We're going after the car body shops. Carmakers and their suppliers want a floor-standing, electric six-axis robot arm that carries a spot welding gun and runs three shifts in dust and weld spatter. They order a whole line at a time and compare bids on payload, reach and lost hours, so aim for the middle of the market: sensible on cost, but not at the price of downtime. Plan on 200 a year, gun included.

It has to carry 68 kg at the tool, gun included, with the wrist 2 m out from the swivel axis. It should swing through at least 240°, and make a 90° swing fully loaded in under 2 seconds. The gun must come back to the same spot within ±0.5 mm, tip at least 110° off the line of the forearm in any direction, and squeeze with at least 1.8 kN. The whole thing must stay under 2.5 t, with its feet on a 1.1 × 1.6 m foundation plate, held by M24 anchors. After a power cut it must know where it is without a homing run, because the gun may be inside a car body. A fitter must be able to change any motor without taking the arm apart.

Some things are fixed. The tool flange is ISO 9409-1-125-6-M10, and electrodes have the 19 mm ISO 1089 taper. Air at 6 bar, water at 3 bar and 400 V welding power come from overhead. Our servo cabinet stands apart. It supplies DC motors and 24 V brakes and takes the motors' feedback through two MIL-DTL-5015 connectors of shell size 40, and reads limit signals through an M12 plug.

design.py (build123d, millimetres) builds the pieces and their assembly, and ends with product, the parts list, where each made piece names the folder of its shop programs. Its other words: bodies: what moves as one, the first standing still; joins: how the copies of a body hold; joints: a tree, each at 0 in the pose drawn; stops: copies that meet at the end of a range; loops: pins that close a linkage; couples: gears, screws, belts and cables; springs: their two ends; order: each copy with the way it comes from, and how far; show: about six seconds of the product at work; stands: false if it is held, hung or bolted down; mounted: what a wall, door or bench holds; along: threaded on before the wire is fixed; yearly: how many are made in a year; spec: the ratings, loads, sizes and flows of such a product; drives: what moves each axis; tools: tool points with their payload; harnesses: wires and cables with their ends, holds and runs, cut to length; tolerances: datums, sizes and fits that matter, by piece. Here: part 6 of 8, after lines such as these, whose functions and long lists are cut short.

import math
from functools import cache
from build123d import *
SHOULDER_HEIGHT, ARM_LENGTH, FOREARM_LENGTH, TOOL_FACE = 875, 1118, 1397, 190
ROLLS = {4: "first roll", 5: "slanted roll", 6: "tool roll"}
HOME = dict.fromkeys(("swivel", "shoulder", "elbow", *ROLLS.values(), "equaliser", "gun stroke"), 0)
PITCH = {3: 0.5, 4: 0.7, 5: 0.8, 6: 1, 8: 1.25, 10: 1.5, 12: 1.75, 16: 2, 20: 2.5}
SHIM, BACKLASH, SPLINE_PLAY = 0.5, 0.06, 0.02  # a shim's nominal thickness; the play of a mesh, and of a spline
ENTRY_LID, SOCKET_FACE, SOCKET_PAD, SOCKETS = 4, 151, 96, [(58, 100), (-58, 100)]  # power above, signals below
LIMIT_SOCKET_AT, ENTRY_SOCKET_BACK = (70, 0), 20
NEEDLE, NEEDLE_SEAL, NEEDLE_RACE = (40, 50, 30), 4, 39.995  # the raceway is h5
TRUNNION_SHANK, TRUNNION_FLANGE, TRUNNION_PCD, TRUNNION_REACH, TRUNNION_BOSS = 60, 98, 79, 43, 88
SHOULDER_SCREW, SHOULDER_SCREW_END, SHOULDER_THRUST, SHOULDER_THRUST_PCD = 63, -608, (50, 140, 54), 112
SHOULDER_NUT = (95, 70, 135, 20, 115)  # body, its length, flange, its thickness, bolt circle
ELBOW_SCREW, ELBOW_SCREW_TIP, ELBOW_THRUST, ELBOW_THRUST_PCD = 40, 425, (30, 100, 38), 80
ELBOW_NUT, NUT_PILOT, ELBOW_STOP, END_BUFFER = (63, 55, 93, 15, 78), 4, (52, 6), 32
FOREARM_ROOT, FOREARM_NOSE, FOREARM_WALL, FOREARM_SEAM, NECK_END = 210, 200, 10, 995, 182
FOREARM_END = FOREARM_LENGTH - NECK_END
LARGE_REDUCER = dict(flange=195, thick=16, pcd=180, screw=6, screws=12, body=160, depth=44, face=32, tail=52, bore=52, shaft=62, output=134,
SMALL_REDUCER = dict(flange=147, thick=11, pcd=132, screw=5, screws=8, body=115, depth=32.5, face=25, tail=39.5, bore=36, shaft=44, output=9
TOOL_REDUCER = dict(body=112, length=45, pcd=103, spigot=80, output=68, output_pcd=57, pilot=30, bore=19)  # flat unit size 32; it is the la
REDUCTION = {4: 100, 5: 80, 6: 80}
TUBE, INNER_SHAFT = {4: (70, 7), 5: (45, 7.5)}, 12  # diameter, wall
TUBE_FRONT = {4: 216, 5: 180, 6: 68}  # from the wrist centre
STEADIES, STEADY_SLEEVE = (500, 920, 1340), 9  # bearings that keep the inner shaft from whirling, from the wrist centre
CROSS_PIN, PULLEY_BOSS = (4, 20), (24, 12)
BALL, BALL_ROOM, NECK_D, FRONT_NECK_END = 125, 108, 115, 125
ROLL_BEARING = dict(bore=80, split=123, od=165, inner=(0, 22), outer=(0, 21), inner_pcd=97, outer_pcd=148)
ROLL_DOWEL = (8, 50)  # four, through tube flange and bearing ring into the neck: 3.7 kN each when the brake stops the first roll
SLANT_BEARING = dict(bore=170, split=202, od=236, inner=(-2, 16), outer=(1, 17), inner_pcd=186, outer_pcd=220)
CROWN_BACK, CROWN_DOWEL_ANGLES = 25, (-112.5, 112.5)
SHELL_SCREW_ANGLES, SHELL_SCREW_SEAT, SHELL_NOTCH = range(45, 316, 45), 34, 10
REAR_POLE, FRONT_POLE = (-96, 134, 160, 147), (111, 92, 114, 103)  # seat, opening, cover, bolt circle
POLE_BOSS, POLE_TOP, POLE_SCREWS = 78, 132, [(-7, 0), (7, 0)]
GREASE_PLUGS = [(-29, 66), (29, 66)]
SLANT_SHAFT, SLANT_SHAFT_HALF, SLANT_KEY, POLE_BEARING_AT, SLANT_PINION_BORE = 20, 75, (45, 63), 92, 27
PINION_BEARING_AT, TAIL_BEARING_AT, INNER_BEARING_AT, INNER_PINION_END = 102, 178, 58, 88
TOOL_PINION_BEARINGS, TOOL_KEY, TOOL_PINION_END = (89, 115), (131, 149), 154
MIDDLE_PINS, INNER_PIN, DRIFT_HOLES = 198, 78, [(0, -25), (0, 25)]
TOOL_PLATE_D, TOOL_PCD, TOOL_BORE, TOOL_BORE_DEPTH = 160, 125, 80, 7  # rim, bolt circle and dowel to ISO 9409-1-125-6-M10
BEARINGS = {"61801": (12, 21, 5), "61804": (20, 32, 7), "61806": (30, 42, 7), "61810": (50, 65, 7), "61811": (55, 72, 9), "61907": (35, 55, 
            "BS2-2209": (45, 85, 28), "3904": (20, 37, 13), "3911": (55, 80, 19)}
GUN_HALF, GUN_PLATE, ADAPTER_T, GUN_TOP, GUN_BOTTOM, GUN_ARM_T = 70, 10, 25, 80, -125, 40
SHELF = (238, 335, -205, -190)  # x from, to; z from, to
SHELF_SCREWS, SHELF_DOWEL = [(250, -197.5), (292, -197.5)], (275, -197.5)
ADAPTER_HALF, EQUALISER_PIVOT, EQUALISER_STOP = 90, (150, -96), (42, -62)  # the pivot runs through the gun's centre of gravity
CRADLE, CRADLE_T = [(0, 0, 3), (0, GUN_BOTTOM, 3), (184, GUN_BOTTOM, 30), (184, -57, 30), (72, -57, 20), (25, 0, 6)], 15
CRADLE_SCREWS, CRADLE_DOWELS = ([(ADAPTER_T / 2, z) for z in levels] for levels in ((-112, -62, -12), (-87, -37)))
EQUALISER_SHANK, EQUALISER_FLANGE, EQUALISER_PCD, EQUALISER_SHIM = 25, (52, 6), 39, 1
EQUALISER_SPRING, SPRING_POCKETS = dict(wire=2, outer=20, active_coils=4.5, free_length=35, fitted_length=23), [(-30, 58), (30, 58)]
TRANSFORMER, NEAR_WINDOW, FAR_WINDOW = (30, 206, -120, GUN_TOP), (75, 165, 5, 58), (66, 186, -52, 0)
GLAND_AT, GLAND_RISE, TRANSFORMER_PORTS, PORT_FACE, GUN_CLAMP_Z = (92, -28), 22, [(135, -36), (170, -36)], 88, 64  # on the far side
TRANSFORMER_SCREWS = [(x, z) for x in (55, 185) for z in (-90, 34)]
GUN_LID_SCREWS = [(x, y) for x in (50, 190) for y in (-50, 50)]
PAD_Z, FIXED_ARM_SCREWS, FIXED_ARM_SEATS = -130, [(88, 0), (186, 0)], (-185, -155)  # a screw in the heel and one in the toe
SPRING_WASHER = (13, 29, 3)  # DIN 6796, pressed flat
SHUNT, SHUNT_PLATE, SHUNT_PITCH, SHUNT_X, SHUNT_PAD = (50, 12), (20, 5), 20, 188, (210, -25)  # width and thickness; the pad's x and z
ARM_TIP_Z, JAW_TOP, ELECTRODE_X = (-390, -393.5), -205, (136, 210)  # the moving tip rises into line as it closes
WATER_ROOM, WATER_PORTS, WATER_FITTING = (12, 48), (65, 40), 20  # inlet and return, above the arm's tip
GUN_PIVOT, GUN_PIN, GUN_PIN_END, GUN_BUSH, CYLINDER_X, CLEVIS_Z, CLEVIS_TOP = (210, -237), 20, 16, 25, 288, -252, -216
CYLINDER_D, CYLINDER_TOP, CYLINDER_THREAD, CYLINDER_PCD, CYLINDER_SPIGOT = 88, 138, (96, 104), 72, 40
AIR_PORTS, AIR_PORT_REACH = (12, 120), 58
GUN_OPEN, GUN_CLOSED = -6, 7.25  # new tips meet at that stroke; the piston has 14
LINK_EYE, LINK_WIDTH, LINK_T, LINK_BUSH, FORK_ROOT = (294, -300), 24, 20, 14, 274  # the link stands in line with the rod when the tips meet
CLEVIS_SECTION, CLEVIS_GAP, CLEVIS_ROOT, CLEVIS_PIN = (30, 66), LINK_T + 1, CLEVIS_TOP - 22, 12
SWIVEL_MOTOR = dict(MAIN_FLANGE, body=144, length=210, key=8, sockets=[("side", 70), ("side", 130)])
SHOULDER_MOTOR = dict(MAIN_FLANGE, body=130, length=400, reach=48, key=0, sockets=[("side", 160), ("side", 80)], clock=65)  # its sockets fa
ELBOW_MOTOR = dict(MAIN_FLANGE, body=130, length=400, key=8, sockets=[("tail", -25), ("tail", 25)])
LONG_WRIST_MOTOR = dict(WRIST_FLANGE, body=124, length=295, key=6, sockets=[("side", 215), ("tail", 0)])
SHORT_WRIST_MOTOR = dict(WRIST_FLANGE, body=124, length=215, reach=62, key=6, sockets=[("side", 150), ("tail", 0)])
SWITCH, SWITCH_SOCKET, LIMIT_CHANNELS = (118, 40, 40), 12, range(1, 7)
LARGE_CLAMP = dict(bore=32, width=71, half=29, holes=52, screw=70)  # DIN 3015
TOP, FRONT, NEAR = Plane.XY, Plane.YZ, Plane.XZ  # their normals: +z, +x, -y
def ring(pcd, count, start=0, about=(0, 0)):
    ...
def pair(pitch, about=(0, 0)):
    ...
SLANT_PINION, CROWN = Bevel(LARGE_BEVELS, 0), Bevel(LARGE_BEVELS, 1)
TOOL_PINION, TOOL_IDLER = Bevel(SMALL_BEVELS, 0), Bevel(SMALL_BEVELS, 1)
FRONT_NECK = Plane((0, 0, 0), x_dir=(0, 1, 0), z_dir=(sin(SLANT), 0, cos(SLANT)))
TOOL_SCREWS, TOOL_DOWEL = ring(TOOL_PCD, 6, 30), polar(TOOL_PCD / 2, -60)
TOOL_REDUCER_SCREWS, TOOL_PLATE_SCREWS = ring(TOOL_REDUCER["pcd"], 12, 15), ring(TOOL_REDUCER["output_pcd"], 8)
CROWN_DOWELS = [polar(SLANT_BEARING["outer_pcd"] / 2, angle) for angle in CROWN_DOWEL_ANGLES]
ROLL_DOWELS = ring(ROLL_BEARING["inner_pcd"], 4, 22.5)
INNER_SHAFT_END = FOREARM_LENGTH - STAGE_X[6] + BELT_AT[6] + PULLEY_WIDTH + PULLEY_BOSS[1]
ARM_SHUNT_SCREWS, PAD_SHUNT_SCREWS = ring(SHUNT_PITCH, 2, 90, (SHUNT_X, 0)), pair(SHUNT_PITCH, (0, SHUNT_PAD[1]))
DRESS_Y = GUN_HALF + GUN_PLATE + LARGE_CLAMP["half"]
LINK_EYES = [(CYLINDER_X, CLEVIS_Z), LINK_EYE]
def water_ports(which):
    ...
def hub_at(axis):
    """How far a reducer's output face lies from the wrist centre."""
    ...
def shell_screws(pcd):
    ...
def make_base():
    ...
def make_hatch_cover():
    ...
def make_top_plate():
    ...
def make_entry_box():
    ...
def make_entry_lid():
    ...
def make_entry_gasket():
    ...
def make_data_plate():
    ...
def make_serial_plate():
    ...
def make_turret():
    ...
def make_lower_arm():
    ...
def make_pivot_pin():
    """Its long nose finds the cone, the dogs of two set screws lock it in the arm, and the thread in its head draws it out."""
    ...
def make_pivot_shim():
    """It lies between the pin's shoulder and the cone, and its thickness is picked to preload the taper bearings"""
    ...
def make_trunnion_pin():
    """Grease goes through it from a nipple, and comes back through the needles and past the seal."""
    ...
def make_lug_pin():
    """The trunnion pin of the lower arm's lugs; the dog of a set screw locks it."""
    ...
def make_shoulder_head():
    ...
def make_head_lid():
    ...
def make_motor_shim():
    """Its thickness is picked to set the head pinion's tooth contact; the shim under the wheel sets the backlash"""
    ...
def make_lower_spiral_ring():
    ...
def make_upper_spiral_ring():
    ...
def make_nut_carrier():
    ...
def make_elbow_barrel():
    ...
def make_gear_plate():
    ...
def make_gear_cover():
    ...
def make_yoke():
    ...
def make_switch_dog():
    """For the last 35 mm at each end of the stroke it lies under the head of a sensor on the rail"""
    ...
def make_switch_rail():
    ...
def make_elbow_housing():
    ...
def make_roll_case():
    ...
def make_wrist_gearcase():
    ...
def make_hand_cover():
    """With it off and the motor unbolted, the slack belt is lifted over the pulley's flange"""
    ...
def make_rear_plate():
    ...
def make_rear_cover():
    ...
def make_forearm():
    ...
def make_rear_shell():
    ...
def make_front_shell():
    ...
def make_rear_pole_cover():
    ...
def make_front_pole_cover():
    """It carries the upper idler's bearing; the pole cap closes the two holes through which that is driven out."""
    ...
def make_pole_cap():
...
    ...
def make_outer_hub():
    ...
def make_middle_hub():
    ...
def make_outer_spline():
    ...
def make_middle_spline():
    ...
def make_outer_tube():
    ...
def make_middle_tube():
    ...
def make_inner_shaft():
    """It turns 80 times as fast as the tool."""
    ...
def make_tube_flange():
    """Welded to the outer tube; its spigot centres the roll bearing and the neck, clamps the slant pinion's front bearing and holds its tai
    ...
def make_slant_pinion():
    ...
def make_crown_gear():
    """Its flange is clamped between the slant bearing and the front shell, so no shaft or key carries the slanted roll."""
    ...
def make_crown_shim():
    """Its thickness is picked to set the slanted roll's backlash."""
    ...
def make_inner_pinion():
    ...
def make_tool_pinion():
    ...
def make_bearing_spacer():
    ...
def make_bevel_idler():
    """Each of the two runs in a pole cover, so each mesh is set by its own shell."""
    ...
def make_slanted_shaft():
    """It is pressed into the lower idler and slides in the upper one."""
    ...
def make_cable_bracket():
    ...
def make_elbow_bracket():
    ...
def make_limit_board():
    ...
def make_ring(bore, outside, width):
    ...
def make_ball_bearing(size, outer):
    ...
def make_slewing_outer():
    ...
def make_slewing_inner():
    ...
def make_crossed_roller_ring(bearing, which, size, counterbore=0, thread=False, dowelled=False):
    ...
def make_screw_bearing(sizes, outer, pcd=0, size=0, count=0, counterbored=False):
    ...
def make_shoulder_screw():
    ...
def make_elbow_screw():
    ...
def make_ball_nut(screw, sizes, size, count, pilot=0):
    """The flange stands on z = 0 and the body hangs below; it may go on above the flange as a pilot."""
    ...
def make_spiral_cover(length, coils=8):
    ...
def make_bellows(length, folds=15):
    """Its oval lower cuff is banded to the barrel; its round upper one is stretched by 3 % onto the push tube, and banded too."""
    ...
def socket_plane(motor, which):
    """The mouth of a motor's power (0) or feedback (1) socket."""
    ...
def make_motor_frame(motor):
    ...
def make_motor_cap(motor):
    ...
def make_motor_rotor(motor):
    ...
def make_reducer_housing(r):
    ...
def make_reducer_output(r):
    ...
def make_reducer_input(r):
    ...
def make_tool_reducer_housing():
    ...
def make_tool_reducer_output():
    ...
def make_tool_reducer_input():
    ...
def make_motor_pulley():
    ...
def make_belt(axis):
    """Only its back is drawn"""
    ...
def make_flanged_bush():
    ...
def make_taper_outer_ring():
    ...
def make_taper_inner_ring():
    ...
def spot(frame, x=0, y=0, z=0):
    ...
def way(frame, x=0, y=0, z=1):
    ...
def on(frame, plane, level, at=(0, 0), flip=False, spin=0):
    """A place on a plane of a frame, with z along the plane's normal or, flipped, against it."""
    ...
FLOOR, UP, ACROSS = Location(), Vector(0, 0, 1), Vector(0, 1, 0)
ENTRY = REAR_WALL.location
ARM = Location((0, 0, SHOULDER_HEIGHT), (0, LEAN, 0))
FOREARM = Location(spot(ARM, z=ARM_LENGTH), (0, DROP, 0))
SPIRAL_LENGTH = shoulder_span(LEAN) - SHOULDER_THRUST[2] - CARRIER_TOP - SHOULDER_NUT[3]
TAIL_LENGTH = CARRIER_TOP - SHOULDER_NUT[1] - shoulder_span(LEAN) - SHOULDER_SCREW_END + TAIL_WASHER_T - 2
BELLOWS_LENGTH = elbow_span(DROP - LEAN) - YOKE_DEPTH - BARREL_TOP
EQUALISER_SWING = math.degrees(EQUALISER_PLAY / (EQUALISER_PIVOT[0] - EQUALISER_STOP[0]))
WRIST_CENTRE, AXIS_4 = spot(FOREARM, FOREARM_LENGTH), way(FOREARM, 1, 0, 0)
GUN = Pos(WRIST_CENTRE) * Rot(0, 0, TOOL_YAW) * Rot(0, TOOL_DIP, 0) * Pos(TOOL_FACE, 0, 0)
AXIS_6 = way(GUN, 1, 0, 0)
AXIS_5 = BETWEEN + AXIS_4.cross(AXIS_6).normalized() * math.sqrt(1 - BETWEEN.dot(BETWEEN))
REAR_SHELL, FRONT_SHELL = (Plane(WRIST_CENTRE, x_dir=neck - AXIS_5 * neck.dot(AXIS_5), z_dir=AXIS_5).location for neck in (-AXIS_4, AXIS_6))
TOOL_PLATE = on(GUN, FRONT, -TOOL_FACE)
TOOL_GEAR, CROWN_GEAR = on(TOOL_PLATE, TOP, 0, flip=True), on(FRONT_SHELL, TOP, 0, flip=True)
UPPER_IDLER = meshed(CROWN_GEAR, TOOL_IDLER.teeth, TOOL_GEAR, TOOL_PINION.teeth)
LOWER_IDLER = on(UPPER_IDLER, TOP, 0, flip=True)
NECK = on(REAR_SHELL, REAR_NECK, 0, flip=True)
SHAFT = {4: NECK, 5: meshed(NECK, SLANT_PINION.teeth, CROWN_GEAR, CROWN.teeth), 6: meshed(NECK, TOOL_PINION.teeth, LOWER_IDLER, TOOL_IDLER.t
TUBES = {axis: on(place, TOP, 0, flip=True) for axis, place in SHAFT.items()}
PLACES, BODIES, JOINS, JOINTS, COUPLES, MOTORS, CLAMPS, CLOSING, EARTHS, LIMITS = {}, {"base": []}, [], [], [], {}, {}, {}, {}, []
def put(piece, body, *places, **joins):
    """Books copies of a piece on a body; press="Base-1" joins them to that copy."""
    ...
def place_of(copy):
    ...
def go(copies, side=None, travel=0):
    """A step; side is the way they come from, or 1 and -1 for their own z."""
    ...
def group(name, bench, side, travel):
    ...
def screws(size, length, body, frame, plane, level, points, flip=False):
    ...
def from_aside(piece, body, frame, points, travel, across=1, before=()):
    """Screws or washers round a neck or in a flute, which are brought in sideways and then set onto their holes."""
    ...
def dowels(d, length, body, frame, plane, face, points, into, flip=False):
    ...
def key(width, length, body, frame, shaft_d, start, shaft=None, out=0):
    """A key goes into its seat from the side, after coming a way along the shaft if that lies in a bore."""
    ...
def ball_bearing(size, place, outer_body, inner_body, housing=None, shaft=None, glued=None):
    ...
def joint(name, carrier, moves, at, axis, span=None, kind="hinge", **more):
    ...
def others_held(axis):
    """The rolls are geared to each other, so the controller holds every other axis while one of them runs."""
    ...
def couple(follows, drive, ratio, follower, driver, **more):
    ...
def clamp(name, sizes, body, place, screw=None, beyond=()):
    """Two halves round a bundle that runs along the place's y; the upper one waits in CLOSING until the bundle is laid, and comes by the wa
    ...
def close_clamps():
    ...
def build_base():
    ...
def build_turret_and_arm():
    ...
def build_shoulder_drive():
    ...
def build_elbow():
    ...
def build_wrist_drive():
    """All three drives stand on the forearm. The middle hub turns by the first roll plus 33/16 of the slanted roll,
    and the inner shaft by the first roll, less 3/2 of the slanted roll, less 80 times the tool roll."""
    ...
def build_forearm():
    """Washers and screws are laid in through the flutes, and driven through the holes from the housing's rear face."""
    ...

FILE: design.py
def build_wrist():
    width, long_way = ROLL_BEARING["inner"][1], INNER_SHAFT_END + 50
    nose, neck = on(FOREARM, FRONT, FOREARM_END - width), on(FRONT_SHELL, FRONT_NECK, FRONT_NECK_END)
    reducer, small = TOOL_PLATE * Pos(0, 0, FRONT_NECK_END), BEARINGS["61804"][2]
    joint(ROLLS[4], "forearm", "rear shell", spot(FOREARM, FOREARM_END), AXIS_4, after=others_held(ROLLS[4]))
    joint(ROLLS[5], "rear shell", "front shell", WRIST_CENTRE, AXIS_5, after=others_held(ROLLS[5]))
    joint(ROLLS[6], "front shell", "tool", spot(reducer, z=30), AXIS_6, after=others_held(ROLLS[6]))
    joint("middle tube", "rear shell", "middle tube", spot(NECK, z=-PINION_BEARING_AT), AXIS_4)
    joint("tool pinion", "front shell", "tool pinion", spot(TOOL_PLATE, z=TOOL_PINION_BEARINGS[1]), AXIS_6)
    joint("upper idler", "front shell", "upper idler", spot(UPPER_IDLER, z=-POLE_BEARING_AT), AXIS_5)
    joint("lower idler", "rear shell", "lower idler", spot(LOWER_IDLER, z=-POLE_BEARING_AT), AXIS_5)
    joint("inner shaft", "rear shell", "inner shaft", spot(NECK, z=-INNER_BEARING_AT), AXIS_4)
    couple("middle tube", ROLLS[5], CROWN.teeth / SLANT_PINION.teeth, "Slant pinion-1", "Crown gear-1")
    couple("tool pinion", ROLLS[6], -REDUCTION[6], "Tool reducer input-1", "Tool reducer output-1", unit=True)
    couple("upper idler", "tool pinion", -TOOL_PINION.teeth / TOOL_IDLER.teeth, "Bevel idler-2", "Tool pinion-1")
    couple("inner shaft", "lower idler", -TOOL_IDLER.teeth / TOOL_PINION.teeth, "Inner pinion-1", "Bevel idler-1")

    def tube(axis, name, body, **joins):
        """MIG welded all round, and straightened."""
        return [go(put(f"{name} tube", body, TUBES[axis], **joins)), go(put(f"{name} spline", body, SHAFT[axis] * Pos(0, 0, -hub_at(axis)), weld=f"{name} tube-1"), -1, 20)]

    def steady(at):
        place = TUBES[6] * Pos(0, 0, at)
        bearing = put("Bearing 61801 outer ring", "middle tube", place) + put("Bearing 61801 inner ring", "inner shaft", place, glue="Inner shaft-1")
        sleeve = put("Steady sleeve", "middle tube", place * Pos(0, 0, (BEARINGS["61801"][2] - STEADY_SLEEVE) / 2), press=bearing[0])
        JOINS.append([*sleeve, "Middle tube-1", "press"])
        return [go(bearing, 1, long_way), go(sleeve, 1, long_way)]

    def idler(body, place, shell, cover):
        gear = put("Bevel idler", body, place)
        return [go(gear), go(ball_bearing("61907", on(place, TOP, -POLE_BEARING_AT, flip=True), shell, body, f"{cover}-1", *gear), 1, 15),
                go(put(cover, shell, REAR_SHELL if shell == "rear shell" else FRONT_SHELL), -way(place), 20)]

    def shaft_key(place):
        return key(6, 18, "lower idler", place, SLANT_SHAFT, SLANT_KEY[0], "Slanted shaft-1")

    rear = [
        go(put("Rear shell", "rear shell", REAR_SHELL)),
        {"put": put("Slant pinion", "middle tube", SHAFT[5]), "path": [AXIS_4 * 136, AXIS_5 * 90]},
        go(put("Pinion shim", "middle tube", TUBES[5] * Pos(0, 0, PINION_BEARING_AT - SHIM)), 1, 120),
        go(ball_bearing("3911", TUBES[4] * Pos(0, 0, PINION_BEARING_AT), "rear shell", "middle tube", shaft="Slant pinion-1"), 1, 120),
        *group("inner shaft", [
            go(put("Inner pinion", "inner shaft", SHAFT[6])),
            go(ball_bearing("61804", TUBES[6] * Pos(0, 0, INNER_BEARING_AT), "middle tube", "inner shaft", "Slant pinion-1", "Inner pinion-1"), 1, 35),
            go(put("Inner shaft", "inner shaft", TUBES[6]), 1, 25),
            go(put("Dowel 4x20", "inner shaft", on(TUBES[6], FRONT, -CROSS_PIN[1] / 2, (0, INNER_PIN)), press="Inner pinion-1"), 1, 25)], AXIS_4, long_way + 150),
        *(step for at in STEADIES for step in steady(at)),
        *group("middle tube", tube(5, "Middle", "middle tube"), -AXIS_4, long_way),
        *(go(put("Dowel 8x12", "middle tube", on(TUBES[5] * Rot(0, 0, a), FRONT, 15, (0, MIDDLE_PINS)), press="Slant pinion-1"), 1, 15) for a in range(0, 360, 90)),
        go(put("Roll bearing outer", "forearm", nose) + put("Roll bearing inner", "rear shell", NECK * Pos(0, 0, -NECK_END - width)), -1, long_way),
        *group("outer tube", [
            *tube(4, "Outer", "rear shell", weld="Tube flange-1"), go(put("Tube flange", "rear shell", TUBES[4]), -1, 40),
            go(ball_bearing("61811", TUBES[4] * Pos(0, 0, TAIL_BEARING_AT), "rear shell", "middle tube", "Tube flange-1"), -1, 70)], -AXIS_4, long_way),
        go(put("Dowel 8x50", "rear shell", *(on(TUBES[4], TOP, TUBE_FRONT[4] - ROLL_DOWEL[1], at) for at in ROLL_DOWELS), press="Rear shell-1"), 1, 55),
        screws(6, 50, "rear shell", TUBES[4], TOP, TUBE_FRONT[4], ring(ROLL_BEARING["inner_pcd"], 8))]
    lower = [
        *idler("lower idler", LOWER_IDLER, "rear shell", "Rear pole cover"),
        *group("slanted shaft", [go(put("Slanted shaft", "lower idler", LOWER_IDLER, press="Bevel idler-1")), shaft_key(LOWER_IDLER), shaft_key(UPPER_IDLER)], AXIS_5, 50)]
    front = [
        go(put("Front shell", "front shell", FRONT_SHELL)),
        go(put("Grease plug", "front shell", *(on(FRONT_SHELL, TOP, 88, at) for at in GREASE_PLUGS)), 1, 35),
        go(ball_bearing("61804", TOOL_PLATE * Pos(0, 0, TOOL_PINION_BEARINGS[0]), "front shell", "tool pinion", "Front shell-1"), 1, 45),
        go(put("Bearing spacer", "front shell", TOOL_PLATE * Pos(0, 0, TOOL_PINION_BEARINGS[0] + small)), 1, 35),
        go(ball_bearing("61804", TOOL_PLATE * Pos(0, 0, TOOL_PINION_BEARINGS[1]), "front shell", "tool pinion", "Front shell-1"), 1, 20),
        go(put("Tool pinion", "tool pinion", TOOL_GEAR), 1, 190),
        go(put("Circlip", "tool pinion", TOOL_PLATE * Pos(0, 0, TOOL_PINION_BEARINGS[1] + small), snap="Tool pinion-1"), 1, 40),
        key(6, 18, "tool pinion", TOOL_PLATE, TOOL_REDUCER["bore"], TOOL_KEY[0], "Tool pinion-1"),
        go(put("Tool reducer housing", "front shell", neck) + put("Tool reducer output", "tool", reducer) + put("Tool reducer input", "tool pinion", reducer), 1, 40),
        screws(4, 50, "front shell", neck, TOP, TOOL_REDUCER["length"] - 6.5, TOOL_REDUCER_SCREWS) | {"travel": 60},
        go(put("Tool plate", "tool", TOOL_PLATE), 1, 10),
        screws(8, 16, "tool", TOOL_PLATE, TOP, TOOL_FACE - TOOL_BORE_DEPTH - 8, TOOL_PLATE_SCREWS) | {"travel": 35},
        dowels(5, 14, "front shell", FRONT_SHELL, TOP, CROWN_BACK, CROWN_DOWELS, "Front shell-1", True) | {"travel": 35},
        go(put("Crown gear", "front shell", CROWN_GEAR), 1, 40)]
    return [
        *group("rear wrist", rear, AXIS_4, long_way),
        *from_aside("Screw M6x25", "forearm", nose * Pos(0, 0, 14), ring(ROLL_BEARING["outer_pcd"], 8), 35),  # the shell is turned to let the driver by
        go(put("Slant bearing inner", "rear shell", REAR_SHELL) + put("Slant bearing outer", "front shell", FRONT_SHELL), 1, 10),
        screws(5, 20, "rear shell", REAR_SHELL, TOP, 7, shell_screws(SLANT_BEARING["inner_pcd"])) | {"travel": 32},
        {"group": "lower idler", "steps": lower}, {"put": ["@lower idler"], "path": [AXIS_5 * -8, way(REAR_SHELL, -1, 0, 0) * 8, AXIS_5 * -210]},
        screws(5, 12, "rear shell", REAR_SHELL, TOP, REAR_POLE[0] - 3, ring(REAR_POLE[3], 6, 30), True) | {"travel": 20},
        go(put("Crown shim", "front shell", FRONT_SHELL * Pos(0, 0, SLANT_BEARING["outer"][1])), 1, 70),
        *group("front wrist", front, AXIS_5, 140),
        screws(5, 30, "front shell", FRONT_SHELL, TOP, SHELL_SCREW_SEAT, shell_screws(SLANT_BEARING["outer_pcd"])) | {"travel": 70},
        *group("upper idler", idler("upper idler", UPPER_IDLER, "front shell", "Front pole cover"), AXIS_5, 95),
        screws(5, 16, "front shell", FRONT_SHELL, TOP, FRONT_POLE[0] + 7, ring(FRONT_POLE[3], 6, 30)),
        go(put("Pole cap", "front shell", on(FRONT_SHELL, TOP, POLE_TOP, spin=90)), 1, 10),
        screws(5, 12, "front shell", FRONT_SHELL * Rot(0, 0, 90), TOP, POLE_TOP + 4, POLE_SCREWS)]


def build_gun():
    cylinder, near, outside = GUN * Pos(CYLINDER_X, 0, SHELF[3]), way(GUN, 0, -1, 0), GUN_HALF + GUN_PLATE
    joint("equaliser", "tool", "gun", on(GUN, NEAR, 0, EQUALISER_PIVOT).position, near, (0, EQUALISER_SWING))
    joint("gun stroke", "gun", "gun rod", cylinder.position, -way(GUN), (GUN_OPEN, GUN_CLOSED), "slide", after=others_held("gun stroke"))
    joint("gun arm", "gun", "gun arm", on(GUN, NEAR, 0, GUN_PIVOT).position, -near)
    joint("gun link", "gun arm", "gun link", on(GUN, NEAR, 0, LINK_EYE).position, near)

    def water_fittings(body, face, points):
        return go(put("Water fitting", body, *(on(GUN, NEAR, -face, at, True) for at in points)), 1, 10)

    def arm_fittings(which, body, arm):
        socket = on(GUN, TOP, ARM_TIP_Z[which], (ELECTRODE_X[which], 0), spin=180 * which)
        return [go(put("Electrode", body, socket, press=arm) + put("Water tube", body, socket, press=arm), -1, 65), water_fittings(body, GUN_ARM_T / 2, water_ports(which))]

    def shunt_end(body, place):
        return [go(put("Shunt plate", body, place * Pos(0, 0, SHUNT[1])), 1, 10), screws(8, 35, body, place, TOP, SHUNT[1] + SHUNT_PLATE[1], pair(SHUNT_PITCH))]

    def side(piece, s):
        plate = put(piece, "gun", on(GUN, NEAR, GUN_HALF if s > 0 else -outside))
        face = on(GUN, NEAR, s * outside, GUN_PIVOT, s < 0)
        return [
            *group(piece.lower(), [go(plate), go(put("Equaliser bush", "gun", on(GUN, NEAR, s * outside, EQUALISER_PIVOT, s > 0), press=plate[0]), -1, 15)], near * s, 60),
            screws(8, 25, "gun", GUN, NEAR, s * outside, TRANSFORMER_SCREWS, s < 0)
        ], [screws(8, 25, "gun", GUN, NEAR, s * outside, SHELF_SCREWS, s < 0), go(put("Tool washer", "gun", face), 1, 10), screws(8, 20, "gun", face, TOP, 4, [(0, 0)])]

    def arm_screw(at, level):
        face = on(GUN, TOP, level, at, True)
        return [go(put("Spring washer", "gun", face), 1, 10), screws(12, PAD_Z - level + 25, "gun", face, TOP, SPRING_WASHER[2], [(0, 0)])]

    def cheek(s):
        plate = put("Cradle cheek", "tool", on(GUN, NEAR, ADAPTER_HALF if s > 0 else -ADAPTER_HALF - CRADLE_T))
        return [dowels(8, 24, "tool", GUN, NEAR, s * ADAPTER_HALF, CRADLE_DOWELS, "Gun adapter-1", s < 0), go(plate, near * s, 20),
                screws(8, 35, "tool", GUN, NEAR, s * (ADAPTER_HALF + CRADLE_T), CRADLE_SCREWS, s < 0),
                go(put("Dowel 12x30", "tool", on(GUN, NEAR, s * (GUN_HALF + 2), EQUALISER_STOP, s < 0), press=plate[0]), 1, 40)]

    def equaliser_pin(s):
        face = on(GUN, NEAR, s * (ADAPTER_HALF + CRADLE_T + EQUALISER_SHIM), EQUALISER_PIVOT, s < 0)
        return [go(put("Equaliser shim", "tool", face * Pos(0, 0, -EQUALISER_SHIM)), 1, 10), go(put("Equaliser pin", "tool", face), 1, 40),
                screws(5, 20, "tool", face, TOP, EQUALISER_FLANGE[1], ring(EQUALISER_PCD, 4, 45))]

    (far_side, far_screws), (near_side, near_screws) = side("Far gun side", -1), side("Gun side", 1)
    bench = [
        go(put("Transformer", "gun", GUN)), go(put("Fixed arm", "gun", GUN), -1, 20),
        *(step for at, level in zip(FIXED_ARM_SCREWS, FIXED_ARM_SEATS) for step in arm_screw(at, level)),
        *arm_fittings(0, "gun", "Fixed arm-1"),
        *far_side,
        *group("gun drive", [
            go(put("Cylinder shelf", "gun", GUN)),
            *(dowels(8, 20, "gun", GUN, NEAR, s * GUN_HALF, [SHELF_DOWEL], "Cylinder shelf-1", s < 0) for s in (-1, 1)),
            go(put("Gun cylinder", "gun", cylinder * Rot(0, 0, 90)) + put("Gun cylinder cap", "gun", cylinder * Rot(0, 0, 90)) + put("Gun piston rod", "gun rod", cylinder), 1, 65),
            screws(8, 30, "gun", cylinder, TOP, SHELF[2] - SHELF[3], ring(CYLINDER_PCD, 4, 45), True),
            go(put("Clevis", "gun rod", GUN * Pos(CYLINDER_X, 0, 0)), -1, 25),
            *group("moving arm", [
                go(put("Moving arm", "gun arm", GUN)),
                *group("gun link", [
                    go(put("Gun link", "gun link", GUN)),
                    go(put("Link bush", "gun link", *(on(GUN, NEAR, -LINK_T / 2, eye) for eye in LINK_EYES), press="Gun link-1"), 1, 25)], AXIS_6, 50),
                go(put("Dowel 12x40", "gun arm", on(GUN, NEAR, -GUN_ARM_T / 2, LINK_EYE), press="Moving arm-1"), 1, 45),
                *(go(put("Gun bush", "gun arm", on(GUN, NEAR, 0, GUN_PIVOT, flip), press="Moving arm-1"), 1, 25) for flip in (False, True)),
                go(put("Gun pin", "gun", on(GUN, NEAR, 0, GUN_PIVOT)), 1, 155), *arm_fittings(1, "gun arm", "Moving arm-1"),
                go(put("Shunt", "gun arm", GUN), 1, 20), *shunt_end("gun arm", on(GUN, TOP, JAW_TOP, (SHUNT_X, 0), spin=90))], -way(GUN), 320),
            go(put("Clevis pin", "gun rod", on(GUN, NEAR, CLEVIS_SECTION[1] / 2, LINK_EYES[0])), 1, 75),
            go(put("E-clip", "gun rod", on(GUN, NEAR, -CLEVIS_SECTION[1] / 2 - 0.3, LINK_EYES[0], True, 180), snap="Clevis pin-1"), AXIS_6, 20)], near, 160),
        *shunt_end("gun", on(GUN, FRONT, SHUNT_PAD[0], (0, SHUNT_PAD[1]))),
        *far_screws, *near_side, *near_screws,
        go(put("Gun lid", "gun", GUN * Pos(0, 0, GUN_TOP)), 1, 20),
        screws(8, 25, "gun", GUN, TOP, GUN_TOP + GUN_PLATE, GUN_LID_SCREWS),
        water_fittings("gun", PORT_FACE, TRANSFORMER_PORTS)]
    return [
        go(put("Centring ring", "tool", on(GUN, FRONT, -TOOL_BORE_DEPTH)), 1, 15),
        dowels(10, 20, "tool", GUN, FRONT, 0, [TOOL_DOWEL], "Tool plate-1"),
        *group("cradle", [go(put("Gun adapter", "tool", GUN)), *cheek(-1), *cheek(1)], AXIS_6, 20),
        screws(10, 25, "tool", GUN, FRONT, 9, TOOL_SCREWS) | {"travel": 45},
        go(put("Equaliser spring", "tool", *(on(GUN, FRONT, TRANSFORMER[0] - EQUALISER_SPRING["fitted_length"], at) for at in SPRING_POCKETS)), 1, 25),
        *group("gun", bench, AXIS_6, 200),  # its tips are aligned and its water ways tested on the bench
        *equaliser_pin(-1), *equaliser_pin(1),
        *clamp("gun", LARGE_CLAMP, "gun", on(GUN, NEAR, -DRESS_Y, (GLAND_AT[0], GUN_CLAMP_Z), True, 180), screw=65)]


BASE_STEPS, LID_STEPS = build_base()
ORDER = BASE_STEPS + build_turret_and_arm() + build_shoulder_drive() + build_elbow() + build_forearm() + build_wrist() + build_wrist_drive() + close_clamps() + LID_STEPS + build_gun() + close_clamps()


# ======== Wiring
# The cabinet (460 V three-phase, 20 kVA) is left out; the cables end at the three sockets of the entry box.
# 400 V DC, 42 A: PWM amplifiers 1 to 3 feed swivel (9 A), shoulder (21 A) and elbow (12 A) through the power socket.
# 180 V DC, 13 A: PWM amplifiers 4 to 6 feed first roll (6 A), slanted roll (4.9 A) and tool roll (1.9 A) through the power socket.
# Each amplifier is limited to that current, and to twice that for peaks, by a fixed resistor, and has a slow armature fuse to suit (2 A for the tool roll).
# At 0.58 N m an ampere this keeps the slanted roll's reducer to its 153 and 306 N m, and the tool roll's to its 83 and 166 N m, even if a tip sticks.
# Every motor, and entry box, base, turret and lower arm, have an earth wire of their own; a strap earths the box's lid.
# Each power cable's screen has a contact of its own, and the feedback screens' drain wires have one for each two; the cabinet earths them.
# 24 V DC, 6 A: six relay outputs lift the brakes, on two cores of each motor's power cable.
# Tachometer, resolvers and thermostat of each motor reach its axis board by a screened cable and the signal socket.
# The coarse resolvers share the reference pair; they give all six angles at power-up, and guard the ranges.
# 24 V DC, 0.3 A, fused on the limit board: six limit sensors, which report through the limit socket.
# Each is normally closed, with its output on pin 2 of its plug: a blown fuse, a pulled plug or a broken core reads as a limit reached.
# The stop buttons on cabinet and pendant, a sensor of the swivel or a thermostat drop the amplifiers' contactor and the brake relays.
# The sensors of shoulder and elbow see the last 35 mm of each screw's way to its buffers. There a tacho relay does the same above a fifth of the rated speed,
# so that the brake stops a runaway ahead of the buffer; at a fifth the elbow brings 24 J to its buffers, and the shoulder 35 J.

POWER_CABLE = {1: (2.5, 11.1, 9), 2: (4, 13.1, 21), 3: (2.5, 11.1, 12), 4: (1, 8.2, 6), 5: (1, 8.2, 4.9), 6: (1, 8.2, 1.9)}  # mm2, diameter, amps
POWER_CORES = {"A+": "black", "A-": "grey", "PE": "green-yellow", "BRAKE+": "brown", "BRAKE-": "blue"}
FEEDBACK_CORES = {"TACH+": "white", "TACH-": "brown", "REF+": "green", "REF-": "yellow", "SIN+": "grey", "SIN-": "pink", "COS+": "blue", "COS-": "red", "TH+": "black",
                  "SIN2+": "grey-pink", "SIN2-": "red-blue", "COS2+": "white-green", "COS2-": "brown-green"}
SHARED_CORES = {"TH RETURN": "violet", "SIGNAL SCREEN": "screen"}  # two motors share a contact of the signal socket for each


def hold(frame, at, along):
    return {"at": spot(frame, *at), "along": way(frame, *along)}


def led(frame, *points):
    return [spot(frame, *p) for p in points]


def tied(*via):
    return {"via": list(via), "cover": "ties"}


def robot_harness():
    ends, cables = {f"{name} earth": EARTHS[f"{name} earth"] for name in ("base", "turret", "lower arm", "box")}, []
    wires = [["PE", f"power.{37 + k}", f"{name}.1", "4 mm2 flex green-yellow"] for k, name in enumerate(ends)]
    for name, piece, pins, at in (("power", "Power socket-1", 40, SOCKETS[0]), ("signal", "Signal socket-1", 85, SOCKETS[1])):
        ends[name] = {"on": "Entry box-1", "drawn": piece, "by": f"M40 {pins}", "at": spot(ENTRY, SOCKET_FACE - ENTRY_SOCKET_BACK, *at), "out": way(ENTRY, -1, 0, 0), "fitted_in_place": True}
    for axis, unit in MOTORS.items():
        for which, (name, pins) in enumerate((("power", 6), ("feedback", 17))):
            mouth = unit["place"] * socket_plane(unit["sizes"], which).location
            part = unit["copies"][0 if unit["sizes"]["sockets"][which][0] == "side" else 2]
            ends[f"{name} {axis}"] = {"on": part, "by": f"M23 {pins}", "at": mouth.position, "out": way(mouth), "keyed": "insert turned to the axis's own code"}
        mm2, d, amps = POWER_CABLE[axis]
        cables += [{"kind": f"5x{mm2} screened robot cable 600 V", "d": d, "from": "power", "to": f"power {axis}",
                    "cores": [[net if net == "PE" else f"M{axis} {net}", str(6 * axis - 5 + k), str(k + 1), colour, (amps, amps, 0, 1, 1)[k]] for k, (net, colour) in enumerate(POWER_CORES.items())]
                    + [["SCREEN", str(6 * axis), "6", "screen", 0]]},
                   {"kind": "14x0.14 screened robot cable, twisted pairs", "d": 6.4, "from": "signal", "to": f"feedback {axis}",
                    "cores": [[f"M{axis} {net}", str(13 * axis - 12 + k), str(k + 1), colour, 0.05] for k, (net, colour) in enumerate(FEEDBACK_CORES.items())]
                    + [[net, str(79 + 3 * k + (axis - 1) // 2), str(14 + k), colour, 0.05] for k, (net, colour) in enumerate(SHARED_CORES.items())]}]
    for k in LIMIT_CHANNELS:
        ends[f"limit {k}"] = {**LIMITS[k - 1], "by": "M12 4", "keyed": "by length"}
        ends[f"board {k}"] = {"board": "Limit board-1", "ref": f"J{k}", "keyed": "numbered sleeves"}
        cables.append({"kind": "3x0.25 robot cable", "d": 4.3, "from": f"board {k}", "to": f"limit {k}",
                       "cores": [["SENSOR_24V", "1", "1", "brown", 0.03], ["GND", "2", "3", "blue", 0.03], [f"LIMIT{k}", "3", "2", "white", 0.01]]})
    holds = {
        **{name: held for name, held in CLAMPS.items() if name != "gun"},
        "sensors": hold(ENTRY, (-78, 0, 50), (0, 0, -1)),
        "inlet": hold(ENTRY, (-30, 0, -110), (0, 0, -1)),
        "arch": hold(FOREARM, (375, 205, 290), (-0.3, -0.2, 1)),
        "crown": hold(FOREARM, (300, 150, 410), (-1, -0.6, 0.9))}
    runs = [
        tied("power", 315, *led(ENTRY, (20, 45, 50)), "inlet"), tied("signal", 315, *led(ENTRY, (20, -45, 50)), "inlet"),
        ["power", 165, *led(ENTRY, (75, 85, 70)), "box earth"],
        *([f"board {k}", 130, "sensors"] for k in LIMIT_CHANNELS), tied("sensors", 215, "inlet"),
        tied("inlet", 525, *led(FLOOR, (-90, -330, 250), (-15, -310, 110)), "floor"),
        tied("floor", 170, "gearbox"), ["gearbox", 285, "power 1"], ["gearbox", 245, "feedback 1"],
        ["gearbox", 610, *led(FLOOR, (-270, -10, 310), (-280, 70, 405)), "lid 1", 290, *led(FLOOR, (-315, 300, 408), (-305, 385, 410)), "limit 1"],
        ["floor", 785, *led(FLOOR, (200, -40, 110), (320, 130, 300), (320, 215, 392)), "lid 2", 215, *led(FLOOR, (300, 345, 408), (300, 395, 410)), "limit 2"],
        tied("floor", 255, "base"), ["floor", 195, *led(FLOOR, (22, -90, 55)), "base earth"], ["turret", 72, "turret earth"], ["arm", 100, "lower arm earth"],
        ["base", 680, *led(FLOOR, (0, -45, 380), (0, 0, 600)), "turret"],
        ["turret", 475, *led(FLOOR, (0, -20, 820), (25, -60, 950), (20, -95, 1045)), "limit 3"],
        ["turret", 420, *led(FLOOR, (-5, 15, 820), (-35, 65, 930), (-100, 90, 1005), (-115, 118, 1027)), "wing", 242, *led(FLOOR, (-20, 128, 1024), (60, 126, 1000)), "limit 4"],
        ["turret", 353, "arm"],
        tied("arm", 770, *led(ARM, (-42, 60, 370), (-48, 115, 540), (-120, 126, 626), (-220, 122, 626)), "head"),
        ["head", 390, *led(ARM, (-410, -200, 575)), "power 2"], ["head", 275, *led(ARM, (-375, -155, 590)), "feedback 2"],
        tied("arm", 258, "web"),
        tied("web", 470, *led(ARM, (-55, 0, 730)), "rib"), ["rib", 225, "power 3"], ["rib", 225, "feedback 3"],
        ["rib", 315, *led(ARM, (140, 125, 800)), "rail"], ["rail", 75, "limit 5"], ["rail", 76, "limit 6"],
        tied("web", 555, *led(ARM, (-42, 70, 645), (-37, 205, 715)), "side", 530, *led(ARM, (-25, 275, ARM_LENGTH + 30)), "elbow"),
        tied("elbow", 330, *led(FOREARM, (330, 240, 165)), "arch", 160, "crown"),
        ["arch", 325, *led(FOREARM, (310, 180, 335), (250, 160, 240)), "feedback 4"],
        ["crown", 370, *led(FOREARM, (130, 140, 440)), "power 4"],
        ["crown", 300, *led(FOREARM, (230, 60, 400), (195, 15, 325)), "feedback 5"],
        ["crown", 500, *led(FOREARM, (150, 70, 525), (20, 15, 545)), "power 5"],
        ["crown", 565, *led(FOREARM, (215, 0, 410), (150, -130, 260)), "feedback 6"],
        ["crown", 790, *led(FOREARM, (130, 20, 530), (-90, -110, 545)), "power 6"]]
    return {"name": "Robot", "after": CLAMPS["elbow"]["by"], "ends": ends, "holds": holds, "runs": runs, "wires": wires, "cables": cables}


def limit_lead():
    nets = ["+24V", *(f"LIMIT{k}" for k in LIMIT_CHANNELS), "GND"]
    colours = ["white", "brown", "green", "yellow", "grey", "pink", "blue", "red"]
    socket = {"on": "Limit socket-1", "by": "lead", "at": spot(place_of("Limit socket-1"), z=-10), "out": -way(ENTRY), "row": UP, "pitch": 1.4}
    return {"name": "Limit lead", "after": "Limit board-1", "ends": {"socket": socket, "board": {"board": "Limit board-1", "ref": "J7"}},
            "runs": [["socket", 145, *led(ENTRY, (20, 0, 132)), "board"]],
            "wires": [[net, f"socket.{k + 1}", f"board.{k + 1}", f"AWG24 {colour}", 0.2] for k, (net, colour) in enumerate(zip(nets, colours))]}


def lid_strap():
    return {"name": "Lid strap", "after": "Entry gasket-1", "ends": {name: EARTHS[f"{name} earth"] for name in ("strap", "lid")},
            "runs": [["strap", 260, *led(ENTRY, (60, -92, 60), (110, -92, 145)), "lid"]], "wires": [["PE", "strap.1", "lid.1", "4 mm2 flex green-yellow"]]}


def water_end(k):
    place = place_of(f"Water fitting-{k}")
    return {"on": f"Water fitting-{k}", "by": "fitting", "at": spot(place, z=WATER_FITTING), "out": way(place)}


def water_hose(name, near, far, length, *points):
    """The water passes the fixed electrode, the moving one and the transformer in turn"""
    return {"name": name, "ends": {"near": water_end(near), "far": water_end(far)}, "runs": [["near", length, *led(GUN, *points), "far"]],
            "cables": [{"kind": "black PU hose 8x6", "d": 8, "from": "near", "to": "far"}]}


def gun_dress():
    """The 400 V lead with the thermostat's pair, and two hoses each for air and water, are gripped by one clamp on the gun.
    Above it they belong to the cell, whose balancer, weld timer and valve are left out"""
    x, z = GLAND_AT
    ends = {name: {"on": piece, "by": "fitting", "at": spot(GUN, CYLINDER_X, AIR_PORT_REACH, SHELF[3] + port), "out": way(GUN, 0, 1, 0)}
            for name, piece, port in zip(("air to open", "air to close"), ("Gun cylinder-1", "Gun cylinder cap-1"), AIR_PORTS)}
    ends |= {"water in": water_end(1), "water out": water_end(6)}
    cables = [{"kind": "black PU hose 8x6", "d": 8, "from": name, "to": "cell"} for name in ends]
    cables.append({"kind": "3x16 + 2x1 rubber cable 600 V", "d": 23, "from": "gland", "to": "cell", "amps": 44})
    ends |= {"gland": {"on": "Transformer-1", "by": "mould", "at": spot(GUN, x, DRESS_Y, z + GLAND_RISE), "out": way(GUN)},
             "cell": {"by": "open", "body": "gun", "at": spot(GUN, x, DRESS_Y, GUN_CLAMP_Z + 35), "out": -way(GUN)}}
    runs = [["gland", 35, "breakout", 35, "clamp", 35, "cell"],
            ["air to open", 360, *led(GUN, (255, 120, -140), (215, 115, -25), (150, 112, -2)), "breakout"], ["air to close", 255, *led(GUN, (255, 100, -45), (180, 100, 2)), "breakout"],
            ["water in", 425, *led(GUN, (135, 105, -275), (95, 135, -130), (92, 135, -30)), "breakout"], ["water out", 160, *led(GUN, (155, 155, -18)), "breakout"]]
    return {"name": "Gun dress", "after": CLAMPS["gun"]["by"], "ends": ends, "runs": runs, "cables": cables,
            "holds": {"clamp": CLAMPS["gun"], "breakout": hold(GUN, (x, DRESS_Y, GUN_CLAMP_Z - 35), (0, 0, 1))}}


HARNESSES = [robot_harness(), limit_lead(), lid_strap(), gun_dress(), water_hose("Water across", 2, 3, 131), water_hose("Water to transformer", 4, 5, 445, (215, 130, -320), (150, 165, -130))]


# ======== The product

def copies(piece, shape):
    return [place * shape for place in PLACES[piece]]


def threads(plane, d, start, end, at=((0, 0),), male=False, pitch=None):
    return [{"male": male, "d": d, "pitch": pitch or PITCH[d], "from": plane.from_local_coords((*p, start)), "to": plane.from_local_coords((*p, end))} for p in at]


def output_threads(r):
    return threads(TOP, r["output_screw"], r["face"], r["face"] - 2 * r["output_screw"], ring(r["output_pcd"], 8))


def input_threads(r):
    return threads(TOP, 4, -r["tail"], 6 - r["tail"], ring(r["hub_pcd"], 6))


def pose(*axes):
    return dict(zip(HOME, axes))


FIRST_SPOT, SECOND_SPOT = pose(-70, 11, -8, 0, 0, 30, 0, GUN_OPEN), pose(70, -5, -30, 130, 70, -45, 0, GUN_OPEN)
WELD = {"gun stroke": GUN_CLOSED, "equaliser": EQUALISER_SWING / 2}

TRANSFORMER_THREADS = [*(t for s in (-1, 1) for t in threads(NEAR, 8, s * GUN_HALF, s * (GUN_HALF - 18), TRANSFORMER_SCREWS)), *threads(TOP, 8, GUN_TOP, GUN_TOP - 18, GUN_LID_SCREWS),
                       *threads(TOP, 12, PAD_Z, PAD_Z + 24, FIXED_ARM_SCREWS), *threads(FRONT, 8, SHUNT_PAD[0], SHUNT_PAD[0] - 21, PAD_SHUNT_SCREWS),
                       *threads(NEAR, 10, -PORT_FACE, 9 - PORT_FACE, TRANSFORMER_PORTS, pitch=1)]
PALE, DARK, BLACK = "#d9d9d4 paint", "#555557 paint", "black paint"

if __name__ == "__main__":
    assembly = Compound(children=[
        *copies("Base", make_base()),  # Base
        *copies("Top plate", make_top_plate()),  # Top plate
        *copies("Entry box", make_entry_box()),  # Entry box
        *copies("Entry lid", make_entry_lid()),  # Entry lid
        *copies("Hatch cover", make_hatch_cover()),  # Hatch cover
        *copies("Data plate", make_data_plate()),  # Data plate
        *copies("Serial plate", make_serial_plate()),  # Serial plate
        *copies("Limit board", make_limit_board()),  # Limit board
        *copies("Main gear", make_main_gear()),  # Main gear
        *copies("Swivel case", make_swivel_case()),  # Swivel case
        *copies("Swivel lid", make_swivel_lid()),  # Swivel lid
        *copies("Layshaft", make_layshaft()),  # Layshaft
        *copies("Output shaft", make_output_shaft()),  # Output shaft
        *copies("First pinion", make_first_pinion()),  # First pinion
        *copies("First wheel", make_first_wheel()),  # First wheel
        *copies("Second wheel", make_second_wheel()),  # Second wheel
        *copies("Swivel pinion", make_swivel_pinion()),  # Swivel pinion
        *copies("Pillar", make_pillar()),  # Pillar
        *copies("Swivel dog", make_swivel_dog()),  # Swivel dog
        *copies("Stop block", make_stop_block()),  # Stop block
        *copies("Turret", make_turret()),  # Turret
        *copies("Lower arm", make_lower_arm()),  # Lower arm
        *copies("Pivot pin", make_pivot_pin()),  # Pivot pin
        *copies("Pivot shim", make_pivot_shim()),  # Pivot shim
        *copies("Trunnion pin", make_trunnion_pin()),  # Trunnion pin
        *copies("Lug pin", make_lug_pin()),  # Lug pin
        *copies("Shoulder head", make_shoulder_head()),  # Shoulder head
        *copies("Head lid", make_head_lid()),  # Head lid
        *copies("Motor shim", make_motor_shim()),  # Motor shim
        *copies("Head pinion", make_head_pinion()),  # Head pinion
        *copies("Head wheel", make_head_wheel()),  # Head wheel
        *copies("Nut carrier", make_nut_carrier()),  # Nut carrier
        *copies("Lower spiral ring", make_lower_spiral_ring()),  # Lower spiral ring
        *copies("Upper spiral ring", make_upper_spiral_ring()),  # Upper spiral ring
        *copies("Tail washer", make_tail_washer()),  # Tail washer
        *copies("Tail cap", make_tail_cap()),  # Tail cap
        *copies("Elbow barrel", make_elbow_barrel()),  # Elbow barrel
        *copies("Gear plate", make_gear_plate()),  # Gear plate
        *copies("Gear cover", make_gear_cover()),  # Gear cover
        *copies("Elbow pinion", make_elbow_pinion()),  # Elbow pinion
        *copies("Elbow wheel", make_elbow_wheel()),  # Elbow wheel
        *copies("Push tube", make_push_tube()),  # Push tube
        *copies("Yoke", make_yoke()),  # Yoke
        *copies("Switch rail", make_switch_rail()),  # Switch rail
        *copies("Switch dog", make_switch_dog()),  # Switch dog
        *copies("Elbow housing", make_elbow_housing()),  # Elbow housing
        *copies("Roll case", make_roll_case()),  # Roll case
        *copies("Wrist gearcase", make_wrist_gearcase()),  # Wrist gearcase
        *copies("Rear plate", make_rear_plate()),  # Rear plate
        *copies("Rear cover", make_rear_cover()),  # Rear cover
        *copies("Forearm", make_forearm()),  # Forearm
        *copies("Large input pulley", make_large_input_pulley()),  # Large input pulley
        *copies("Small input pulley", make_small_input_pulley()),  # Small input pulley
        *copies("Shaft pulley", make_shaft_pulley()),  # Shaft pulley
        *copies("Motor nut plate", make_motor_nut_plate()),  # Motor nut plate
        *copies("Outer hub", make_outer_hub()),  # Outer hub
        *copies("Middle hub", make_middle_hub()),  # Middle hub
        *copies("Outer spline", make_outer_spline()),  # Outer spline
        *copies("Middle spline", make_middle_spline()),  # Middle spline
        *copies("Outer tube", make_outer_tube()),  # Outer tube
        *copies("Middle tube", make_middle_tube()),  # Middle tube
        *copies("Inner shaft", make_inner_shaft()),  # Inner shaft
        *copies("Tube flange", make_tube_flange()),  # Tube flange
        *copies("Rear shell", make_rear_shell()),  # Rear shell
        *copies("Front shell", make_front_shell()),  # Front shell
        *copies("Rear pole cover", make_rear_pole_cover()),  # Rear pole cover
        *copies("Front pole cover", make_front_pole_cover()),  # Front pole cover
        *copies("Pole cap", make_pole_cap()),  # Pole cap
        *copies("Slant pinion", make_slant_pinion()),  # Slant pinion
        *copies("Crown gear", make_crown_gear()),  # Crown gear
        *copies("Crown shim", make_crown_shim()),  # Crown shim
        *copies("Inner pinion", make_inner_pinion()),  # Inner pinion
        *copies("Tool pinion", make_tool_pinion()),  # Tool pinion
        *copies("Bearing spacer", make_bearing_spacer()),  # Bearing spacer
        *copies("Bevel idler", make_bevel_idler()),  # Bevel idler
        *copies("Slanted shaft", make_slanted_shaft()),  # Slanted shaft
        *copies("Tool plate", make_tool_plate()),  # Tool plate
        *copies("Centring ring", make_centring_ring()),  # Centring ring
        *copies("Gun adapter", make_gun_adapter()),  # Gun adapter
        *copies("Equaliser spring", make_equaliser_spring()),  # Equaliser spring
        *copies("Gun side", make_gun_side()),  # Gun side
        *copies("Far gun side", make_far_gun_side()),  # Far gun side
        *copies("Gun lid", make_gun_lid()),  # Gun lid
        *copies("Cylinder shelf", make_cylinder_shelf()),  # Cylinder shelf
        *copies("Fixed arm", make_fixed_arm()),  # Fixed arm
        *copies("Moving arm", make_moving_arm()),  # Moving arm
        *copies("Shunt plate", make_shunt_plate()),  # Shunt plate
        *copies("Gun pin", make_gun_pin()),  # Gun pin
        *copies("Gun bush", make_gun_bush()),  # Gun bush
        *copies("Clevis", make_clevis()),  # Clevis
        *copies("Cable bracket", make_cable_bracket()),  # Cable bracket
        *copies("Elbow bracket", make_elbow_bracket()),  # Elbow bracket
        *copies("Cradle cheek", make_cradle_cheek()),  # Cradle cheek
        *copies("Equaliser pin", make_equaliser_pin()),  # Equaliser pin
        *copies("Equaliser shim", make_equaliser_shim()),  # Equaliser shim
        *copies("Gun link", make_gun_link()),  # Gun link
        *copies("Tip journal", make_tip_journal()),  # Tip journal
        *copies("Guide ring", make_guide_ring()),  # Guide ring
        *copies("Hand cover", make_hand_cover()),  # Hand cover
        *copies("Entry gasket", make_entry_gasket()),  # Entry gasket
        *copies("Bearing boss", make_bearing_boss()),  # Bearing boss
        *copies("Output spacer", make_output_spacer()),  # Output spacer
        *copies("Swivel motor frame", make_motor_frame(SWIVEL_MOTOR)),  # Swivel motor frame
        *copies("Swivel motor rotor", make_motor_rotor(SWIVEL_MOTOR)),  # Swivel motor rotor
        *copies("Swivel motor cap", make_motor_cap(SWIVEL_MOTOR)),  # Swivel motor cap
        *copies("Shoulder motor frame", make_motor_frame(SHOULDER_MOTOR)),  # Shoulder motor frame
        *copies("Shoulder motor rotor", make_motor_rotor(SHOULDER_MOTOR)),  # Shoulder motor rotor
        *copies("Shoulder motor cap", make_motor_cap(SHOULDER_MOTOR)),  # Shoulder motor cap
        *copies("Elbow motor frame", make_motor_frame(ELBOW_MOTOR)),  # Elbow motor frame
        *copies("Elbow motor rotor", make_motor_rotor(ELBOW_MOTOR)),  # Elbow motor rotor
        *copies("Elbow motor cap", make_motor_cap(ELBOW_MOTOR)),  # Elbow motor cap
        *copies("Short wrist motor frame", make_motor_frame(SHORT_WRIST_MOTOR)),  # Short wrist motor frame
        *copies("Short wrist motor rotor", make_motor_rotor(SHORT_WRIST_MOTOR)),  # Short wrist motor rotor
        *copies("Short wrist motor cap", make_motor_cap(SHORT_WRIST_MOTOR)),  # Short wrist motor cap
        *copies("Long wrist motor frame", make_motor_frame(LONG_WRIST_MOTOR)),  # Long wrist motor frame
        *copies("Long wrist motor rotor", make_motor_rotor(LONG_WRIST_MOTOR)),  # Long wrist motor rotor
        *copies("Long wrist motor cap", make_motor_cap(LONG_WRIST_MOTOR)),  # Long wrist motor cap
        *copies("Large reducer housing", make_reducer_housing(LARGE_REDUCER)),  # Large reducer housing
        *copies("Large reducer output", make_reducer_output(LARGE_REDUCER)),  # Large reducer output
        *copies("Large reducer input", make_reducer_input(LARGE_REDUCER)),  # Large reducer input
        *copies("Small reducer housing", make_reducer_housing(SMALL_REDUCER)),  # Small reducer housing
        *copies("Small reducer output", make_reducer_output(SMALL_REDUCER)),  # Small reducer output
        *copies("Small reducer input", make_reducer_input(SMALL_REDUCER)),  # Small reducer input
        *copies("Tool reducer housing", make_tool_reducer_housing()),  # Tool reducer housing
        *copies("Tool reducer output", make_tool_reducer_output()),  # Tool reducer output
        *copies("Tool reducer input", make_tool_reducer_input()),  # Tool reducer input
        *copies("Motor pulley", make_motor_pulley()),  # Motor pulley
        *copies("First roll belt", make_belt(4)),  # First roll belt
        *copies("Slanted roll belt", make_belt(5)),  # Slanted roll belt
        *copies("Tool roll belt", make_belt(6)),  # Tool roll belt
        *copies("Shoulder ball screw", make_shoulder_screw()),  # Shoulder ball screw
        *copies("Shoulder ball nut", make_ball_nut(SHOULDER_SCREW, SHOULDER_NUT, 10, 8)),  # Shoulder ball nut
        *copies("Elbow ball screw", make_elbow_screw()),  # Elbow ball screw
        *copies("Elbow ball nut", make_ball_nut(ELBOW_SCREW, ELBOW_NUT, 8, 6, NUT_PILOT)),  # Elbow ball nut
        *copies("Spiral cover", make_spiral_cover(SPIRAL_LENGTH)),  # Spiral cover
        *copies("Tail cover", make_spiral_cover(TAIL_LENGTH)),  # Tail cover
        *copies("Bellows", make_bellows(BELLOWS_LENGTH)),  # Bellows
        *copies("Slewing ring outer", make_slewing_outer()),  # Slewing ring outer
        *copies("Slewing ring inner", make_slewing_inner()),  # Slewing ring inner
        *copies("Pivot bearing cup", make_taper_outer_ring()),  # Pivot bearing cup
        *copies("Pivot bearing cone", make_taper_inner_ring()),  # Pivot bearing cone
        *copies("Shoulder thrust bearing outer", make_screw_bearing(SHOULDER_THRUST, True, SHOULDER_THRUST_PCD, 10, 8)),  # Shoulder thrust bearing outer
        *copies("Shoulder thrust bearing inner", make_screw_bearing(SHOULDER_THRUST, False)),  # Shoulder thrust bearing inner
        *copies("Elbow thrust bearing outer", make_screw_bearing(ELBOW_THRUST, True, ELBOW_THRUST_PCD, 8, 6, counterbored=True)),  # Elbow thrust bearing outer
        *copies("Elbow thrust bearing inner", make_screw_bearing(ELBOW_THRUST, False)),  # Elbow thrust bearing inner
        *copies("Roll bearing outer", make_crossed_roller_ring(ROLL_BEARING, "outer", 6, counterbore=7)),  # Roll bearing outer
        *copies("Roll bearing inner", make_crossed_roller_ring(ROLL_BEARING, "inner", 6, dowelled=True)),  # Roll bearing inner
        *copies("Slant bearing outer", make_crossed_roller_ring(SLANT_BEARING, "outer", 5, thread=True)),  # Slant bearing outer
        *copies("Slant bearing inner", make_crossed_roller_ring(SLANT_BEARING, "inner", 5, counterbore=9)),  # Slant bearing inner
        *copies("Bearing 6207 outer ring", make_ball_bearing("6207", True)),  # Bearing 6207 outer ring
        *copies("Bearing 6207 inner ring", make_ball_bearing("6207", False)),  # Bearing 6207 inner ring
        *copies("Bearing BS2-2209 outer ring", make_ball_bearing("BS2-2209", True)),  # Bearing BS2-2209 outer ring
        *copies("Bearing BS2-2209 inner ring", make_ball_bearing("BS2-2209", False)),  # Bearing BS2-2209 inner ring
        *copies("Bearing 3911 outer ring", make_ball_bearing("3911", True)),  # Bearing 3911 outer ring
        *copies("Bearing 3911 inner ring", make_ball_bearing("3911", False)),  # Bearing 3911 inner ring
        *copies("Bearing 3904 outer ring", make_ball_bearing("3904", True)),  # Bearing 3904 outer ring
        *copies("Bearing 3904 inner ring", make_ball_bearing("3904", False)),  # Bearing 3904 inner ring
        *copies("Bearing 61801 outer ring", make_ball_bearing("61801", True)),  # Bearing 61801 outer ring
        *copies("Bearing 61801 inner ring", make_ball_bearing("61801", False)),  # Bearing 61801 inner ring
        *copies("Bearing 61804 outer ring", make_ball_bearing("61804", True)),  # Bearing 61804 outer ring
        *copies("Bearing 61804 inner ring", make_ball_bearing("61804", False)),  # Bearing 61804 inner ring
        *copies("Bearing 61806 outer ring", make_ball_bearing("61806", True)),  # Bearing 61806 outer ring
        *copies("Bearing 61806 inner ring", make_ball_bearing("61806", False)),  # Bearing 61806 inner ring
        *copies("Bearing 61810 outer ring", make_ball_bearing("61810", True)),  # Bearing 61810 outer ring
        *copies("Bearing 61810 inner ring", make_ball_bearing("61810", False)),  # Bearing 61810 inner ring
        *copies("Bearing 61811 outer ring", make_ball_bearing("61811", True)),  # Bearing 61811 outer ring
        *copies("Bearing 61811 inner ring", make_ball_bearing("61811", False)),  # Bearing 61811 inner ring
        *copies("Bearing 61907 outer ring", make_ball_bearing("61907", True)),  # Bearing 61907 outer ring
        *copies("Bearing 61907 inner ring", make_ball_bearing("61907", False)),  # Bearing 61907 inner ring
        *copies("Needle bearing", make_ring(NEEDLE[0] + 0.03, *NEEDLE[1:])),  # Needle bearing
        *copies("Needle seal", make_ring(NEEDLE[0] - 0.3, NEEDLE[1] + 0.1, NEEDLE_SEAL)),  # Needle seal
        *copies("Trunnion washer", make_ring(NEEDLE[0] + 0.1, TRUNNION_SHANK - 0.5, 1)),  # Trunnion washer
        *copies("Steady sleeve", make_ring(BEARINGS["61801"][1] - 0.5, TUBE[5][0] - 2 * TUBE[5][1] + 0.5, STEADY_SLEEVE)),  # Steady sleeve
        *copies("Pinion shim", make_ring(BEARINGS["3911"][0] + 0.2, 62, SHIM)),  # Pinion shim
        *copies("Equaliser bush", make_flanged_bush()),  # Equaliser bush
